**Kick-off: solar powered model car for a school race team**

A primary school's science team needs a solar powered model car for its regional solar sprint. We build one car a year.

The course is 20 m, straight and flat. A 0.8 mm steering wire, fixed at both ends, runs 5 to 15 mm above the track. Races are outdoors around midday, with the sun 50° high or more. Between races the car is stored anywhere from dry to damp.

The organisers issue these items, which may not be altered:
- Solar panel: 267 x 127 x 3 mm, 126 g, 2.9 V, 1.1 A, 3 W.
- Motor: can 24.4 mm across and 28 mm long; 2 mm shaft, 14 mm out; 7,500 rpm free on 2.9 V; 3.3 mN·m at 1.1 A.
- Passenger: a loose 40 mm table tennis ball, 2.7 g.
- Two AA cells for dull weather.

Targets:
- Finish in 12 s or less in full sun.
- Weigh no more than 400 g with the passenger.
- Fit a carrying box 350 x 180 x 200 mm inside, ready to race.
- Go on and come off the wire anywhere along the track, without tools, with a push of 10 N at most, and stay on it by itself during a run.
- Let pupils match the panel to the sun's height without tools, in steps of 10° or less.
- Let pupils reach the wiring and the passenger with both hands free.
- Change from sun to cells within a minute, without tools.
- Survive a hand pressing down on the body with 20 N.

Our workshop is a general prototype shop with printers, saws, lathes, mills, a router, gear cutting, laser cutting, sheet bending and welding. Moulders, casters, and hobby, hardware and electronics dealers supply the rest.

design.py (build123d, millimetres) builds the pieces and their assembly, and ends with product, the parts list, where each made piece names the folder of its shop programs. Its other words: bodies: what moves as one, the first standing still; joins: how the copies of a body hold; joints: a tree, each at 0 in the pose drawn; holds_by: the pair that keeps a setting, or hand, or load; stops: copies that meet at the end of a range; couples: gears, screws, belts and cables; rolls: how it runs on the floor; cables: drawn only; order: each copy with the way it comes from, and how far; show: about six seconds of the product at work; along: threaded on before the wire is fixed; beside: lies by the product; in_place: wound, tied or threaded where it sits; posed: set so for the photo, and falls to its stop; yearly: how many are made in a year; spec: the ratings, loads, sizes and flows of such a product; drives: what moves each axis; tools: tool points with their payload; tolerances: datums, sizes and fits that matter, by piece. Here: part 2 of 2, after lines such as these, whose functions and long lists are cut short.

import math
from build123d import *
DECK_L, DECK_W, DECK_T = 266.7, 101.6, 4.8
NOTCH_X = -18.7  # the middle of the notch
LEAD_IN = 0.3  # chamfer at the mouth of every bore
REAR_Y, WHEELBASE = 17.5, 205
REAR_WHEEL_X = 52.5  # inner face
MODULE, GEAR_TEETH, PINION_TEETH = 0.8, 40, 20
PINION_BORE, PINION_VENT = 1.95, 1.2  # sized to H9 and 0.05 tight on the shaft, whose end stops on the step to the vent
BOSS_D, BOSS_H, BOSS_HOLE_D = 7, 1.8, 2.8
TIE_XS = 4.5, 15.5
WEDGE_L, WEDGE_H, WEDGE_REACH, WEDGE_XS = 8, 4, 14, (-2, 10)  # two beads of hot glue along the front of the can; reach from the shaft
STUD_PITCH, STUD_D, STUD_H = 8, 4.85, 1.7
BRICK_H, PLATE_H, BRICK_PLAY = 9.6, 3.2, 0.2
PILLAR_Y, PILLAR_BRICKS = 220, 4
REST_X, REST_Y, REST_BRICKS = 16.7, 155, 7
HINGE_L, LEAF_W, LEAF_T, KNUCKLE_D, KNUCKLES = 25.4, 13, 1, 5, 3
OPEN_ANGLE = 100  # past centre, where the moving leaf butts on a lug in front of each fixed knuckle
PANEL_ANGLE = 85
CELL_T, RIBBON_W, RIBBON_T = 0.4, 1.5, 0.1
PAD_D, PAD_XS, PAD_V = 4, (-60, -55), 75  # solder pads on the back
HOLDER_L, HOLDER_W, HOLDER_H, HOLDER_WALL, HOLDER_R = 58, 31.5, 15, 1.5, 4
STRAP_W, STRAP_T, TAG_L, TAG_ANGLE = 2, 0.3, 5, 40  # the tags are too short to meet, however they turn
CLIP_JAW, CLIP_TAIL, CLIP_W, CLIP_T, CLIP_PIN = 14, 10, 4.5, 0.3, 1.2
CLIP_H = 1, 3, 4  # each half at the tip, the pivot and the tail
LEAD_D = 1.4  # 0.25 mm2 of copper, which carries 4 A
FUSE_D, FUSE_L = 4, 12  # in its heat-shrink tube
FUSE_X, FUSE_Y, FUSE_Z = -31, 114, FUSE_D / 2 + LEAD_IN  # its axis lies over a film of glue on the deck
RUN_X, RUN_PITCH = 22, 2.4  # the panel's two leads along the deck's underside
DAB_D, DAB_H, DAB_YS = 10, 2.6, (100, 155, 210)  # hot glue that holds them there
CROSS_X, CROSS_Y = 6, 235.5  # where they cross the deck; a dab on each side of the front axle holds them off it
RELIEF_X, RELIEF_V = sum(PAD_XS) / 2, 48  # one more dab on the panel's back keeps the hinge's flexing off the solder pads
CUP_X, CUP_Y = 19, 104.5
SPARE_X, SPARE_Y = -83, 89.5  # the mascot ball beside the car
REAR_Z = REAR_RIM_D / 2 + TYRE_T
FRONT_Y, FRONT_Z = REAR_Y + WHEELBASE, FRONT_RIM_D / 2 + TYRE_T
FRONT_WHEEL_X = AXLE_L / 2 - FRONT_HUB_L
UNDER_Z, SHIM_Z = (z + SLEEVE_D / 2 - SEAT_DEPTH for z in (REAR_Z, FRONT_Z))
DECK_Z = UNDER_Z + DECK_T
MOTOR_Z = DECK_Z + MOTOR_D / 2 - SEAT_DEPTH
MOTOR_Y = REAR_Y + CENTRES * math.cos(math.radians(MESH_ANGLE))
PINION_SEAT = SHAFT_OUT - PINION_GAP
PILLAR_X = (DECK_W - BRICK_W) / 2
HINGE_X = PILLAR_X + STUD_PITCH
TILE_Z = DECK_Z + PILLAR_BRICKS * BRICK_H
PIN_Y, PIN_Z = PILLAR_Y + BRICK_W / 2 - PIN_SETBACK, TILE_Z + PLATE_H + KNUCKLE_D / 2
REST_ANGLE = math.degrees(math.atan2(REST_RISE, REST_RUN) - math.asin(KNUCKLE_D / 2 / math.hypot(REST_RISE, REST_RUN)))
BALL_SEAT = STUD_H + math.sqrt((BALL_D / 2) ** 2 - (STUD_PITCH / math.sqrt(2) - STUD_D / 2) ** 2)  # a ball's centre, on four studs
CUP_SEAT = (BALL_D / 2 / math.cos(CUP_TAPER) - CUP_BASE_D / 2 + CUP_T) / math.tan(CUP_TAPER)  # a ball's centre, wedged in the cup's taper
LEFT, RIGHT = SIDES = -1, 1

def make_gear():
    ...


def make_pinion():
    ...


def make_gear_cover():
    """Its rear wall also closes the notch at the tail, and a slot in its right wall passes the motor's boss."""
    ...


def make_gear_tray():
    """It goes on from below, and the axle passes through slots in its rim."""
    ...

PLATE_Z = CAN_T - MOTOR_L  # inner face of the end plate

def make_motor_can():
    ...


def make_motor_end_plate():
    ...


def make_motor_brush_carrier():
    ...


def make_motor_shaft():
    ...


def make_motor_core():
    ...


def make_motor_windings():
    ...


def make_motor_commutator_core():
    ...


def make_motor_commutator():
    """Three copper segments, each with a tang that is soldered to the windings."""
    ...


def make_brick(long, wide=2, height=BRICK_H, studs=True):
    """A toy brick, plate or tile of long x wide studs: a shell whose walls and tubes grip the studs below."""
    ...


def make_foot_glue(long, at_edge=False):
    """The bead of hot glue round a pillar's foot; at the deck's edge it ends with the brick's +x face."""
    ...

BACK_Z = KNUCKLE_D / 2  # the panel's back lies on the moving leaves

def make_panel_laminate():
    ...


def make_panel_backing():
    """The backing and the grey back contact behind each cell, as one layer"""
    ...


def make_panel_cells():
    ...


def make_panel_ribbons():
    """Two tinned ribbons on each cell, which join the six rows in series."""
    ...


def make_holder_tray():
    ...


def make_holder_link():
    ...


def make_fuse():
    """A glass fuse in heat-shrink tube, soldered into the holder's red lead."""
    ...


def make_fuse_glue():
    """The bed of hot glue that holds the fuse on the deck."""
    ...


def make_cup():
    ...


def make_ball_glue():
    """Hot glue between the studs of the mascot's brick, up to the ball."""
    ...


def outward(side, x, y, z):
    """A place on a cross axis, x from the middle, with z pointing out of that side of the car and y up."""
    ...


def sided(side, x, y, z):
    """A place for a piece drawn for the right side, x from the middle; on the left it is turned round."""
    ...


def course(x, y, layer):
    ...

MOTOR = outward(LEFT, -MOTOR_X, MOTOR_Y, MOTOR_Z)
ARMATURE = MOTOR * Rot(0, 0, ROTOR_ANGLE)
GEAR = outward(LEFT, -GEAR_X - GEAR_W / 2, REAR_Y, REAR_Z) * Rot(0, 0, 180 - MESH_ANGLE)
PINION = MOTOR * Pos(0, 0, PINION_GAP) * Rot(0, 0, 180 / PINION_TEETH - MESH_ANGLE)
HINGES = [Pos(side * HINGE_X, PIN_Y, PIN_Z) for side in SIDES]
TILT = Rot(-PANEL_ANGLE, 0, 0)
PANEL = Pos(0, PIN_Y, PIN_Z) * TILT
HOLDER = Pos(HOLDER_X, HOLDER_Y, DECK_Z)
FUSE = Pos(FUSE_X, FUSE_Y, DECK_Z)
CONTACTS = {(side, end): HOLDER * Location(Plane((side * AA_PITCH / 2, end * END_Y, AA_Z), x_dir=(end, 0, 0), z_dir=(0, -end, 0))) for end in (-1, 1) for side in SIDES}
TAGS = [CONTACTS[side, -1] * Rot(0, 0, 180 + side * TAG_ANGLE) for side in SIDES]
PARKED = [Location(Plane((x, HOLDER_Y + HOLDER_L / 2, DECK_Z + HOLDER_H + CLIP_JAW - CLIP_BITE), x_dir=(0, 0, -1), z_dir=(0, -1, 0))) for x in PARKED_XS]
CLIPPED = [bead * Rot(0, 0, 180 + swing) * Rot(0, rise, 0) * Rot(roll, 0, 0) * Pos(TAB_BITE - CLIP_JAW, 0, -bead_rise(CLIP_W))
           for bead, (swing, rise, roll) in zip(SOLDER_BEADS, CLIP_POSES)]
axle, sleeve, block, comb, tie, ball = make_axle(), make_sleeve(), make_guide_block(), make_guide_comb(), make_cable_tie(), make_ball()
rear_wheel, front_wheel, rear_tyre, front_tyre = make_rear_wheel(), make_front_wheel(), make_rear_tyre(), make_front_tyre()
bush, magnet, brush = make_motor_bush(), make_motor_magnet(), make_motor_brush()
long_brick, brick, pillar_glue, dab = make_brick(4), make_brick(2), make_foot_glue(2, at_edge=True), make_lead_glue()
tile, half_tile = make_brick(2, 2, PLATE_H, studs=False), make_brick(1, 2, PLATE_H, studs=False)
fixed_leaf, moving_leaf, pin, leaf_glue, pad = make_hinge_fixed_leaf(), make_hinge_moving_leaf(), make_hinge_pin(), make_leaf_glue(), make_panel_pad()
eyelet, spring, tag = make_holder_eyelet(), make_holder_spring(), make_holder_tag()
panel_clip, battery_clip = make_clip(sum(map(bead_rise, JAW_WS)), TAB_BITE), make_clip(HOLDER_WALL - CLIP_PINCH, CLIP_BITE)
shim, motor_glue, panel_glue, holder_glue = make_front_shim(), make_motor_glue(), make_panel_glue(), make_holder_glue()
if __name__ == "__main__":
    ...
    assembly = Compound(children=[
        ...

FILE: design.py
        *[outward(side, REAR_WHEEL_X, REAR_Y, REAR_Z) * rear_wheel for side in SIDES],  # Rear wheel
        *[outward(side, REAR_WHEEL_X, REAR_Y, REAR_Z) * rear_tyre for side in SIDES],  # Rear tyre
        *[outward(side, FRONT_WHEEL_X, FRONT_Y, FRONT_Z) * front_wheel for side in SIDES],  # Front wheel
        *[outward(side, FRONT_WHEEL_X, FRONT_Y, FRONT_Z) * front_tyre for side in SIDES],  # Front tyre
        GEAR * make_gear(),  # Gear-1
        PINION * make_pinion(),  # Pinion-1
        Pos(NOTCH_X, 0, DECK_Z) * make_gear_cover(),  # Gear cover-1
        Pos(NOTCH_X, 0, UNDER_Z) * make_gear_tray(),  # Gear tray-1
        MOTOR * make_motor_can(),  # Motor can-1
        MOTOR * make_motor_end_plate(),  # Motor end plate-1
        MOTOR * make_motor_brush_carrier(),  # Motor brush carrier-1
        *[MOTOR * Rot(0, 0, turn) * brush for turn in (0, 180)],  # Motor terminal
        *[MOTOR * Pos(0, 0, z) * bush for z in (BOSS_H, PLATE_Z)],  # Motor bearing
        *[MOTOR * Rot(0, 0, turn) * magnet for turn in (0, 180)],  # Motor magnet
        ARMATURE * make_motor_shaft(),  # Motor shaft-1
        ARMATURE * make_motor_core(),  # Motor core-1
        ARMATURE * make_motor_windings(),  # Motor windings-1
        ARMATURE * make_motor_commutator_core(),  # Motor commutator core-1
        ARMATURE * make_motor_commutator(),  # Motor commutator-1
        *[Pos(x, MOTOR_Y, MOTOR_Z) * tie for x in TIE_XS],  # Cable tie
        *[Pos(x, MOTOR_Y, MOTOR_Z) * motor_glue for x in WEDGE_XS],  # Motor glue
        course(REST_X, REST_Y, 0) * long_brick,  # Grey long brick-1
        *[course(REST_X, REST_Y, layer) * long_brick for layer in (1, 4)],  # Red long brick
        *[course(REST_X, REST_Y, layer) * long_brick for layer in (2, 5, 6)],  # White long brick
        course(REST_X, REST_Y, 3) * long_brick,  # Blue long brick-1
        course(REST_X, REST_Y, 0) * make_foot_glue(4),  # Rest foot glue-1
        *[sided(side, PILLAR_X, PILLAR_Y, DECK_Z) * pillar_glue for side in SIDES],  # Pillar foot glue
        *[course(side * PILLAR_X, PILLAR_Y, 0) * brick for side in SIDES],  # Brown brick
        course(-PILLAR_X, PILLAR_Y, 1) * brick,  # Orange brick-1
        course(-PILLAR_X, PILLAR_Y, 2) * brick,  # White brick-1
        course(PILLAR_X, PILLAR_Y, 1) * brick,  # Grey brick-1
        course(PILLAR_X, PILLAR_Y, 2) * brick,  # Yellow brick-1
        *[course(side * HINGE_X, PILLAR_Y, 3) * long_brick for side in SIDES],  # Red long brick
        Pos(-PILLAR_X, PILLAR_Y, TILE_Z) * tile,  # White tile-1
        *[Pos(-HINGE_X - studs * STUD_PITCH, PILLAR_Y, TILE_Z) * half_tile for studs in (0.5, 1.5)],  # Red tile
        Pos(PILLAR_X, PILLAR_Y, TILE_Z) * tile,  # Black tile-1
        Pos(HINGE_X + STUD_PITCH, PILLAR_Y, TILE_Z) * tile,  # Grey tile-1
        *[place * fixed_leaf for place in HINGES],  # Hinge fixed leaf
        *[place * pin for place in HINGES],  # Hinge pin
        *[place * TILT * moving_leaf for place in HINGES],  # Hinge moving leaf
        *[place * leaf_glue for place in HINGES],  # Leaf glue
        *[place * TILT * panel_glue for place in HINGES],  # Panel glue
        PANEL * make_panel_laminate(),  # Panel laminate-1
        PANEL * make_panel_backing(),  # Panel backing-1
        PANEL * make_panel_cells(),  # Panel cells-1
        PANEL * make_panel_ribbons(),  # Panel ribbons-1
        *[PANEL * Pos(x, 0, 0) * pad for x in PAD_XS],  # Panel pad
        HOLDER * make_holder_tray(),  # Holder tray-1
        *[HOLDER * Rot(0, 0, turn) * holder_glue for turn in (0, 180)],  # Holder glue
        *[CONTACTS[corner] * eyelet for corner in ((LEFT, -1), (RIGHT, 1))],  # Holder eyelet
        *[CONTACTS[corner] * spring for corner in ((RIGHT, -1), (LEFT, 1))],  # Holder spring
        CONTACTS[LEFT, 1] * make_holder_link(),  # Holder link-1
        *[place * tag for place in TAGS],  # Holder tag
        FUSE * make_fuse(),  # Fuse-1
        FUSE * make_fuse_glue(),  # Fuse glue-1
        *[Pos(RUN_X, y, UNDER_Z) * dab for y in DAB_YS],  # Lead glue
        PANEL * Pos(RELIEF_X, -RELIEF_V, BACK_Z) * dab,  # Lead glue-4
        Pos(CROSS_X, CROSS_Y, UNDER_Z) * Rot(0, 0, 90) * dab,  # Lead glue-5
        *[place * panel_clip for place in CLIPPED],  # Panel clip
        *[place * battery_clip for place in PARKED],  # Battery clip
        Pos(CUP_X, CUP_Y, DECK_Z) * make_brick(2, 2, PLATE_H),  # Grey plate-1
        Pos(CUP_X, CUP_Y, DECK_Z) * make_cup(),  # Cup-1
        Pos(CUP_X, CUP_Y, DECK_Z + CUP_SEAT) * ball,  # White ball-1
        Pos(SPARE_X, SPARE_Y, 0) * brick,  # Grey brick-2
        Pos(SPARE_X, SPARE_Y, BRICK_H) * make_ball_glue(),  # Ball glue-1
        Pos(SPARE_X, SPARE_Y, BRICK_H + BALL_SEAT) * ball,  # Orange ball-1
    ])


# ---------------------------------------------------------------- product


def made(folder, material, finish, **more):
    return {"folder": folder, "material": material, "finish": finish, **more}


def bought(name, material, finish, grams, **more):
    return {"bought": name, "material": material, "finish": finish, "grams": grams, **more}


def copies(name, count):
    return [f"{name}-{k}" for k in range(1, count + 1)]


def at(place, x, y, z):
    return (place * Pos(x, y, z)).position


def lead(colour, points):
    """A lead through (body, point, direction); where no direction is given it curves evenly between its neighbours."""
    spots = [Vector(point[1]) for point in points]
    legs = [(b - a).normalized() for a, b in zip(spots, spots[1:])]
    even = [before + after for before, after in zip([legs[0], *legs], [*legs, legs[-1]])]
    ways = [Vector(point[2]) if len(point) > 2 else way for point, way in zip(points, even)]
    return {"d": LEAD_D, "finish": f"{colour} pvc", "through": [[point[0], list(spot), list(way.normalized())] for point, spot, way in zip(points, spots, ways)]}


def clip_tail(place):
    """Where a lead is soldered into a clip's tail."""
    return at(place, -CLIP_TAIL, 0, CLIP_T + LEAD_D / 2 - CLIP_H[2])


def panel_lead(colour, k, rise_y, crest, heading):
    """From its pad down the panel's border, in a slack loop round the left hinge, and back under the deck to rise at rise_y over a crest to its clip"""
    lane, edge = k * RUN_PITCH, DECK_W / 2
    back, under = BACK_Z - CELL_T - LEAD_D / 2, UNDER_Z - (LEAD_D + LEAD_IN) / 2
    loop_x, cross_y, run_x = -HINGE_X - 2.5 * STUD_PITCH, CROSS_Y + RUN_PITCH / 2 - lane, RUN_X + RUN_PITCH / 2 - lane
    return lead(colour, [
        ("panel", at(PANEL, PAD_XS[k], -PAD_V, back)),
        *[("panel", at(PANEL, RELIEF_X - RUN_PITCH / 2 + lane, way * DAB_D / 2 - RELIEF_V, BACK_Z - (LEAD_D + LEAD_IN) / 2), PANEL.y_axis.direction) for way in (-1, 1)],
        ("panel", at(PANEL, loop_x, -LEAF_W - 4, back - lane)),
        ("frame", (loop_x, PIN_Y + 2 - lane, TILE_Z - BRICK_H)),
        ("frame", (-edge - 5, cross_y - 2, DECK_Z + 14)),
        ("frame", (-edge - 4, cross_y, DECK_Z), (0, 0, -1)),
        ("frame", (-edge + 3, cross_y, under - 1.5), (1, 0, 0)),
        *[("frame", (CROSS_X + way * DAB_D / 2, cross_y, under), (1, 0, 0)) for way in (-1, 1)],
        ("frame", (run_x, cross_y - 10, under), (0, -1, 0)),
        ("frame", (run_x, DAB_YS[0] - DAB_D, under), (0, -1, 0)),
        ("frame", (edge - 3, rise_y, under - 1.5), (1, 0, 0)),
        ("frame", (edge + 4, rise_y, DECK_Z), (0, 0, 1)),
        ("frame", crest, heading),
        ("frame", clip_tail(CLIPPED[k]), CLIPPED[k].x_axis.direction),
    ])


def tag_end(k):
    """Where a lead is soldered to a tag on the holder's rear wall."""
    return at(TAGS[k], 0, TAG_L, -HOLDER_WALL - STRAP_T - LEAD_D / 2)


def fuse_end(way):
    """Where a lead is soldered to the front (1) or the rear (-1) of the fuse."""
    return at(FUSE, 0, way * (FUSE_L + LEAD_D) / 2, FUSE_Z)


def holder_lead(colour, k, start, loop):
    """From a tag or the fuse, in a free loop above the deck, to its parked clip."""
    return lead(colour, [("frame", start, (0, -1, 0)), *[("frame", point) for point in loop], ("frame", clip_tail(PARKED[k]))])


MOTOR_UNIT = "brushed DC motor, 24.4 mm round can, 1.5 to 3 V, 7800 rpm, 1.1 A"
PANEL_UNIT = "solar panel 2.9 V 1.1 A 3 W, 267 x 127 x 3"
HOLDER_UNIT = "battery holder 2 x AA, 58 x 31.5 x 15, solder tags, 3 V"
HINGE_UNIT = "butt hinge 25.4 x 26 x 1, blackened steel, stops at 100 degrees"
CLIP_UNIT = "crocodile clip 24 mm, opens 6 mm, 5 A"
TYRE_UNIT = "rubber band no. 81, stretched on"
GLUE = "hot-melt glue, EVA"  # bought in sticks and run in place; each bead stands as a piece
RED, BLUE, WHITE, GREY = "#c4161c plastic", "#1446b4 plastic", "#f2f2ec plastic", "#a3a7ab plastic"
BLACK, TYRE = "black plastic", "#3f86c2 rubber"

STATOR = ["Motor can-1", "Motor end plate-1", "Motor brush carrier-1", *copies("Motor terminal", 2), *copies("Motor bearing", 2), *copies("Motor magnet", 2)]
ROTOR = ["Motor shaft-1", "Motor core-1", "Motor windings-1", "Motor commutator core-1", "Motor commutator-1"]
PANEL_PARTS = ["Panel laminate-1", "Panel backing-1", "Panel cells-1", "Panel ribbons-1", *copies("Panel pad", 2)]
HOLDER_PARTS = ["Holder tray-1", *copies("Holder eyelet", 2), *copies("Holder spring", 2), "Holder link-1", *copies("Holder tag", 2)]
REST_STACK = ["Grey long brick-1", "Red long brick-1", "White long brick-1", "Blue long brick-1", "Red long brick-2", "White long brick-2", "White long brick-3"]
LEFT_STACK = ["Brown brick-1", "Orange brick-1", "White brick-1", "Red long brick-3"]
RIGHT_STACK = ["Brown brick-2", "Grey brick-1", "Yellow brick-1", "Red long brick-4"]
FEET, FOOT_GLUE = [REST_STACK[0], LEFT_STACK[0], RIGHT_STACK[0]], ["Rest foot glue-1", *copies("Pillar foot glue", 2)]
LEFT_TILES, RIGHT_TILES = ["White tile-1", "Red tile-1", "Red tile-2"], ["Black tile-1", "Grey tile-1"]
DECK_DABS, RELIEF = [*copies("Lead glue", len(DAB_YS)), "Lead glue-5"], "Lead glue-4"
BEDS = copies("Rear glue bed", 2) + copies("Front glue bed", 2)
ABOVE, BELOW = [0, 0, 1], [0, 0, -1]
LOWERED, OPENED = REST_ANGLE - PANEL_ANGLE, OPEN_ANGLE - PANEL_ANGLE


def put(names, way, travel):
    return {"put": names, "from": way, "travel": travel}


def sleeve_steps(*sleeves):
    return [put([f"Sleeve-{k}"], [side, 0, 0], 50) for k, side in zip(sleeves, SIDES)]


def wheel_steps(end):
    """Wheel and tyre go on from each side."""
    return [step for k, side in enumerate(SIDES, 1) for step in (
        put([f"{end} wheel-{k}"], [side, 0, 0], 25),
        {"put": [f"{end} tyre-{k}"], "in_place": "opened"},
    )]


product = {
    "name": "Solar sprint model car with a hinged panel",
    "yearly": 1,  # one school team's racer
    "pieces": {
        "Deck": made("deck", "cedar", "maple"),
        "Guide block": made("guide_block", "cedar", "maple"),
        "Front shim": made("front_shim", "cedar", "maple"),
        "Guide comb": made("guide_comb", "PET", BLACK, flexible=True),
        "Rear axle": made("axle", "aluminium 6061-T6", "aluminium"),
        "Front axle": made("axle", "aluminium 6061-T6", "aluminium"),
        "Gear": made("gear", "acetal (POM)", BLACK),
        "Pinion": made("pinion", "acetal (POM)", BLACK),
        "Cup": made("cup", "resin", "translucent white plastic"),
        "Gear cover": made("gear_cover", "resin", "translucent white plastic"),
        "Gear tray": made("gear_tray", "resin", "translucent white plastic"),
        "Sleeve": bought("round spacer 1/4 x 7/8 inch, bore 3.4, nylon", "PA6", "natural white nylon", 0.6),
        "Rear wheel": bought("model car wheel 39 x 15, push-on for a 1/8 inch axle", "PP", BLACK, 4.4),
        "Front wheel": bought("model car wheel 36 x 3.5, push-on for a 1/8 inch axle", "PP", BLACK, 2),
        "Rear tyre": bought(TYRE_UNIT, "rubber NR", TYRE, 1.4),
        "Front tyre": bought(TYRE_UNIT, "rubber NR", TYRE, 1.4),
        "Motor can": bought(MOTOR_UNIT, "steel", "#b4bbbd paint", 13.5),
        "Motor end plate": bought(MOTOR_UNIT, "steel", "#b4bbbd paint", 2.5),
        "Motor brush carrier": bought(MOTOR_UNIT, "PA6", BLACK, 0.6),
        "Motor terminal": bought(MOTOR_UNIT, "brass", "brass", 0.1, flexible=True),
        "Motor bearing": bought(MOTOR_UNIT, "sintered bronze", "bronze", 0.3),
        "Motor magnet": bought(MOTOR_UNIT, "ferrite", "dark grey", 5),
        "Motor shaft": bought(MOTOR_UNIT, "steel", "steel", 1.2),
        "Motor core": bought(MOTOR_UNIT, "electrical steel", "steel", 7.5),
        "Motor windings": bought(MOTOR_UNIT, "copper", "copper", 3.9),
        "Motor commutator core": bought(MOTOR_UNIT, "PA6", WHITE, 0.1),
        "Motor commutator": bought(MOTOR_UNIT, "copper", "copper", 0.3),
        "Cable tie": bought("cable tie 2.5 x 160, nylon, 80 N", "pa66", BLACK, 0.35, flexible=True),
        "Grey long brick": bought("toy brick 2 x 4", "ABS", "#63676a plastic", 2.3),
        "Red long brick": bought("toy brick 2 x 4", "ABS", RED, 2.3),
        "White long brick": bought("toy brick 2 x 4", "ABS", WHITE, 2.3),
        "Blue long brick": bought("toy brick 2 x 4", "ABS", BLUE, 2.3),
        "Brown brick": bought("toy brick 2 x 2", "ABS", "#b07444 plastic", 1.2),
        "Orange brick": bought("toy brick 2 x 2", "ABS", "#f08a1e plastic", 1.2),
        "White brick": bought("toy brick 2 x 2", "ABS", WHITE, 1.2),
        "Grey brick": bought("toy brick 2 x 2", "ABS", GREY, 1.2),
        "Yellow brick": bought("toy brick 2 x 2", "ABS", "#ecc62a plastic", 1.2),
        "White tile": bought("toy brick tile 2 x 2", "ABS", WHITE, 0.5),
        "Black tile": bought("toy brick tile 2 x 2", "ABS", BLACK, 0.5),
        "Grey tile": bought("toy brick tile 2 x 2", "ABS", GREY, 0.5),
        "Red tile": bought("toy brick tile 1 x 2", "ABS", RED, 0.25),
        "Grey plate": bought("toy brick plate 2 x 2", "ABS", GREY, 0.6),
        "Hinge fixed leaf": bought(HINGE_UNIT, "steel", "blackened steel", 3.3),
        "Hinge moving leaf": bought(HINGE_UNIT, "steel", "blackened steel", 2.6),
        "Hinge pin": bought(HINGE_UNIT, "steel", "blackened steel", 1.3),
        "Panel laminate": bought(PANEL_UNIT, "fibreglass and epoxy", "#f0f3ee plastic", 40),
        "Panel backing": bought(PANEL_UNIT, "fibreglass and epoxy", "#a4a8a3 plastic", 66),
        "Panel cells": bought(PANEL_UNIT, "silicon", "dark blue", 18),
        "Panel ribbons": bought(PANEL_UNIT, "tinned copper", "tinned", 1.9),
        "Panel pad": bought(PANEL_UNIT, "tinned copper", "tinned", 0.05),
        "Holder tray": bought(HOLDER_UNIT, "ABS", BLACK, 6),
        "Holder eyelet": bought(HOLDER_UNIT, "brass", "brass", 0.15),
        "Holder spring": bought(HOLDER_UNIT, "spring steel, nickel plated", "nickel", 0.35, flexible=True),
        "Holder link": bought(HOLDER_UNIT, "steel", "blackened steel", 0.1),
        "Holder tag": bought(HOLDER_UNIT, "steel", "blackened steel", 0.05),
        "Fuse": bought("glass fuse 3.6 x 10, 2.5 A slow, wire ends, in heat-shrink tube", "glass", BLACK, 0.4),
        "Panel clip": bought(CLIP_UNIT, "mild steel, nickel-plated", "nickel", 1, flexible=True),
        "Battery clip": bought(CLIP_UNIT, "mild steel, nickel-plated", "nickel", 1, flexible=True),
        "White ball": bought("table tennis ball 40 mm", "ABS", "#f4f6f4 plastic", 2.7, prop=True),
        "Orange ball": bought("table tennis ball 40 mm", "ABS", "#ffb534 plastic", 2.7),
        "Rear glue bed": bought(GLUE, "EVA", "clear", 0.2),
        "Front glue bed": bought(GLUE, "EVA", "clear", 0.25),
        "Motor glue": bought(GLUE, "EVA", "clear", 0.15),
        "Holder glue": bought(GLUE, "EVA", "clear", 0.2),
        "Panel glue": bought(GLUE, "EVA", "clear", 0.1),
        "Rest foot glue": bought(GLUE, "EVA", "clear", 0.5),
        "Pillar foot glue": bought(GLUE, "EVA", "clear", 0.25),
        "Lead glue": bought(GLUE, "EVA", "clear", 0.1),
        "Leaf glue": bought(GLUE, "EVA", "clear", 0.25),
        "Ball glue": bought(GLUE, "EVA", "clear", 0.2),
        "Fuse glue": bought(GLUE, "EVA", "clear", 0.1),
    },
    "bodies": {
        "frame": ["Deck-1"],
        "rear axle": ["Rear axle-1", "Gear-1", *copies("Rear wheel", 2), *copies("Rear tyre", 2)],
        "front axle": ["Front axle-1", *copies("Front wheel", 2), *copies("Front tyre", 2)],
        "rotor": [*ROTOR, "Pinion-1"],
        "panel": [*PANEL_PARTS, RELIEF, *copies("Hinge moving leaf", 2), *copies("Panel glue", 2)],
    },
    "joins": [
        *[[name, "Deck-1", "glue"] for name in (*copies("Guide block", 2), *copies("Front shim", 2), "Gear cover-1", "Gear tray-1", "Holder tray-1", "Fuse glue-1", "Cup-1", "Grey plate-1", *FEET, *FOOT_GLUE, *DECK_DABS)],
        *[[f"Guide comb-{k}", f"Guide block-{k}", "glue"] for k in (1, 2)],
        *[[bed, other, "glue"] for bed, sleeve in zip(BEDS, copies("Sleeve", 4)) for other in ("Deck-1", sleeve)],
        *[[f"Front glue bed-{k}", f"Front shim-{k}", "glue"] for k in (1, 2)],
        ["Gear-1", "Rear axle-1", "press"],
        *[[name, "Motor shaft-1", "press"] for name in ("Pinion-1", "Motor core-1", "Motor commutator core-1")],
        ["Motor commutator-1", "Motor windings-1", "solder"],
        *[[f"{end} wheel-{k}", other, "press"] for end in ("Rear", "Front") for k in (1, 2) for other in (f"{end} axle-1", f"{end} tyre-{k}")],  # the tyres hold by their stretch
        *[[tie, other, "tie"] for tie in copies("Cable tie", 2) for other in ("Motor can-1", "Deck-1")],
        *[[bead, other, "glue"] for bead in copies("Motor glue", 2) for other in ("Motor can-1", "Deck-1")],
        *[[bead, other, "glue"] for bead in copies("Holder glue", 2) for other in ("Holder tray-1", "Deck-1")],
        *[[bead, foot, "glue"] for bead, foot in zip(FOOT_GLUE, FEET)],
        # The rest pillar is only pressed down, and its bricks set the tilt: studs alone hold them.
        *[[upper, lower, "press"] for lower, upper in zip(REST_STACK, REST_STACK[1:])],
        # The panel see-saws over the rest and lifts the hinge pillars, by 30 N if it is let fall: their courses and tiles are glued
        *[[upper, lower, "glue"] for stack in (LEFT_STACK, RIGHT_STACK) for lower, upper in zip(stack, stack[1:])],
        *[[tile, stack[-1], "glue"] for stack, tiles in ((LEFT_STACK, LEFT_TILES), (RIGHT_STACK, RIGHT_TILES)) for tile in tiles],
        *[[f"Hinge fixed leaf-{k}", other, "glue"] for k, tiles in ((1, LEFT_TILES), (2, RIGHT_TILES)) for other in (*tiles, f"Leaf glue-{k}")],
        *[[name, "Panel laminate-1", "glue"] for name in (RELIEF, *copies("Hinge moving leaf", 2), *copies("Panel glue", 2))],
        *[[f"Panel glue-{k}", f"Hinge moving leaf-{k}", "glue"] for k in (1, 2)],
        ["Panel cells-1", "Panel backing-1", "glue"],
        ["Panel ribbons-1", "Panel cells-1", "solder"],
        *[[f"Panel clip-{k}", f"Motor terminal-{k}", "clamp"] for k in (1, 2)],
        *[[clip, "Holder tray-1", "clamp"] for clip in copies("Battery clip", 2)],
        ["Fuse-1", "Fuse glue-1", "glue"],
        ["White ball-1", "Cup-1", "rests"],
        ["Ball glue-1", "Grey brick-2", "glue"],
        ["Ball glue-1", "Orange ball-1", "glue"],
    ],
    "joints": [
        {"name": "rear axle", "type": "hinge", "on": "frame", "moves": "rear axle", "at": [0, REAR_Y, REAR_Z], "axis": [-1, 0, 0]},
        {"name": "front axle", "type": "hinge", "on": "frame", "moves": "front axle", "at": [0, FRONT_Y, FRONT_Z], "axis": [-1, 0, 0]},
        {"name": "motor shaft", "type": "hinge", "on": "frame", "moves": "rotor", "at": [0, MOTOR_Y, MOTOR_Z], "axis": [-1, 0, 0]},
        {"name": "panel", "type": "hinge", "on": "frame", "moves": "panel", "at": [0, PIN_Y, PIN_Z], "axis": [-1, 0, 0], "range": [LOWERED, OPENED], "holds_by": "hand",
         "posed": True},  # a hand lifts it; short of 88 degrees it falls back on the rest pillar, beyond that it stands against the hinges' stops
    ],
    "stops": [
        {"joint": "panel", "at": LOWERED, "between": ["Panel backing-1", REST_STACK[-1]]},
        *[{"joint": "panel", "at": OPENED, "between": [f"Hinge moving leaf-{k}", f"Hinge fixed leaf-{k}"]} for k in (1, 2)],
    ],
    "couples": [{"follows": "motor shaft", "drive": "rear axle", "ratio": -GEAR_TEETH / PINION_TEETH, "between": ["Pinion-1", "Gear-1"]}],
    # The panel's 1.1 A give 3.3 mN m at the motor and 6 at the axle up to half speed, 3 at three quarters; 2.9 V give 3750 rpm unloaded.
    "drives": [{"joint": "rear axle", "by": ["Motor can-1", "Motor shaft-1"], "rated": 0.003, "peak": 0.006, "speed": 22500, "brake": False}],
    "rolls": {"along": [0, 1, 0], "wheels": [["rear axle", "Rear tyre-1"], ["front axle", "Front tyre-1"]], "driven_by": "rear axle"},
    "tools": [{"on": "Cup-1", "at": [CUP_X, CUP_Y, DECK_Z + CUP_SEAT], "payload_kg": 0.0027}],
    "beside": ["Grey brick-2", "Ball glue-1", "Orange ball-1"],  # the mascot is not fixed to the car, and stays behind when it runs
    # Sun rail: the panel, 2.9 V and 1.1 A; red lead and Panel clip-1 to the motor's upper tab, black lead and Panel clip-2 to the lower; swapped, they drive the car tail first.
    # Battery rail: two rechargeable AA cells in series, 2.4 V and under 2 A at the start; in dull weather the battery clips take the tabs instead.
    # That rail has a 2.5 A slow fuse, but its clips are bare, so they are parked on the holder only while it is empty.
    # The motor is the only load: it has no driver, brake or sensor. The clips are the switch, and shading the panel stops the car.
    "cables": [
        panel_lead("red", 0, 66, (48, 66, 50), (-0.8, -0.5, -0.2)),  # the high crest is slack, to reach the lower tab
        panel_lead("black", 1, 50, (52, 39, 42), (-0.2, -1, 0)),
        lead("red", [("frame", tag_end(0), (0, -1, 0)), ("frame", fuse_end(1), (0, -1, 0))]),
        holder_lead("red", 0, fuse_end(-1), [(-30, 98, 35), (-28, 95, 47), (-23, 104, 62), (-18, 120, 74), (-13, 137, 83), (-12, 153, 85), (-16, 170, 80), (-19, 186, 71)]),
        holder_lead("black", 1, tag_end(1), [(-27, 124, 37), (-40, 120, 51), (-49, 122, 68), (-56, 129, 79), (-63, 144, 81), (-61, 157, 79), (-51, 172, 71), (-43, 184, 68)]),
    ],
    "order": [
        {"put": ["Deck-1"]},
        put(copies("Front shim", 2), BELOW, 10),
        {"group": "motor", "steps": [{"put": STATOR + ROTOR}, put(["Pinion-1"], [-1, 0, 0], 15)]},
        put(["@motor"], ABOVE, 30),
        {"put": copies("Cable tie", 2), "in_place": "tied"},
        put(copies("Motor glue", 2), [0, 1, 0], 15),  # this and all other glue is run in hot, not put on whole
        {"group": "rear axle", "steps": [{"put": ["Rear axle-1"]}, put(["Gear-1"], [-1, 0, 0], 60), *sleeve_steps(1, 2)]},
        {"group": "front axle", "steps": [{"put": ["Front axle-1"]}, *sleeve_steps(3, 4)]},
        put(["@rear axle"], BELOW, 30),
        put(["@front axle"], BELOW, 30),
        *[put(BEDS[k::2], [side, 0, 0], 40) for k, side in enumerate(SIDES)],
        *wheel_steps("Rear"),
        *wheel_steps("Front"),
        put(copies("Guide block", 2), BELOW, 30),
        put(copies("Guide comb", 2), BELOW, 20),
        put(["Gear cover-1"], ABOVE, 30),
        put(["Gear tray-1"], BELOW, 30),
        put(copies("Holder glue", 2), ABOVE, 10),
        put(HOLDER_PARTS, ABOVE, 30),
        put(["Fuse glue-1"], ABOVE, 10),
        put(["Fuse-1"], ABOVE, 10),
        put(["Grey plate-1"], ABOVE, 20),
        put(["Cup-1"], ABOVE, 20),
        *[put([name], ABOVE, 15) for name in FOOT_GLUE + REST_STACK + LEFT_STACK + RIGHT_STACK + LEFT_TILES + RIGHT_TILES],
        *[put([f"Hinge fixed leaf-{k}", f"Hinge pin-{k}", f"Hinge moving leaf-{k}"], ABOVE, 15) for k in (1, 2)],
        put(copies("Leaf glue", 2), ABOVE, 10),
        put(PANEL_PARTS, [0, 1, 0], 30),
        put([RELIEF, *copies("Panel glue", 2)], [0, -1, 0], 10),
        put(DECK_DABS, BELOW, 10),
        *[put([clip], list(-place.x_axis.direction), 5) for clip, place in zip(copies("Panel clip", 2), CLIPPED)],
        put(copies("Battery clip", 2), ABOVE, 15),
        put(["White ball-1"], ABOVE, 45),
        put(["Grey brick-2"], ABOVE, 20),
        put(["Ball glue-1"], ABOVE, 10),
        put(["Orange ball-1"], ABOVE, 20),
    ],
    "show": [
        {"move": {"panel": LOWERED}, "seconds": 1.5},
        {"move": {"rear axle": 1080}, "seconds": 3.5},
        {"move": {"panel": 0}, "seconds": 1},
    ],
    # The pinion's fit alone carries the motor's torque: its bore is sized after drilling, and gauged.
    "tolerances": {"Pinion": {"general": "ISO 2768-mK", "features": [{"at": [0, 0, PINION_SEAT / 2], "d": PINION_BORE, "size": "H9"}]}},
    "spec": {
        "grams": 336,
        "volts": 2.9,
        "watts": 3,
    },
}
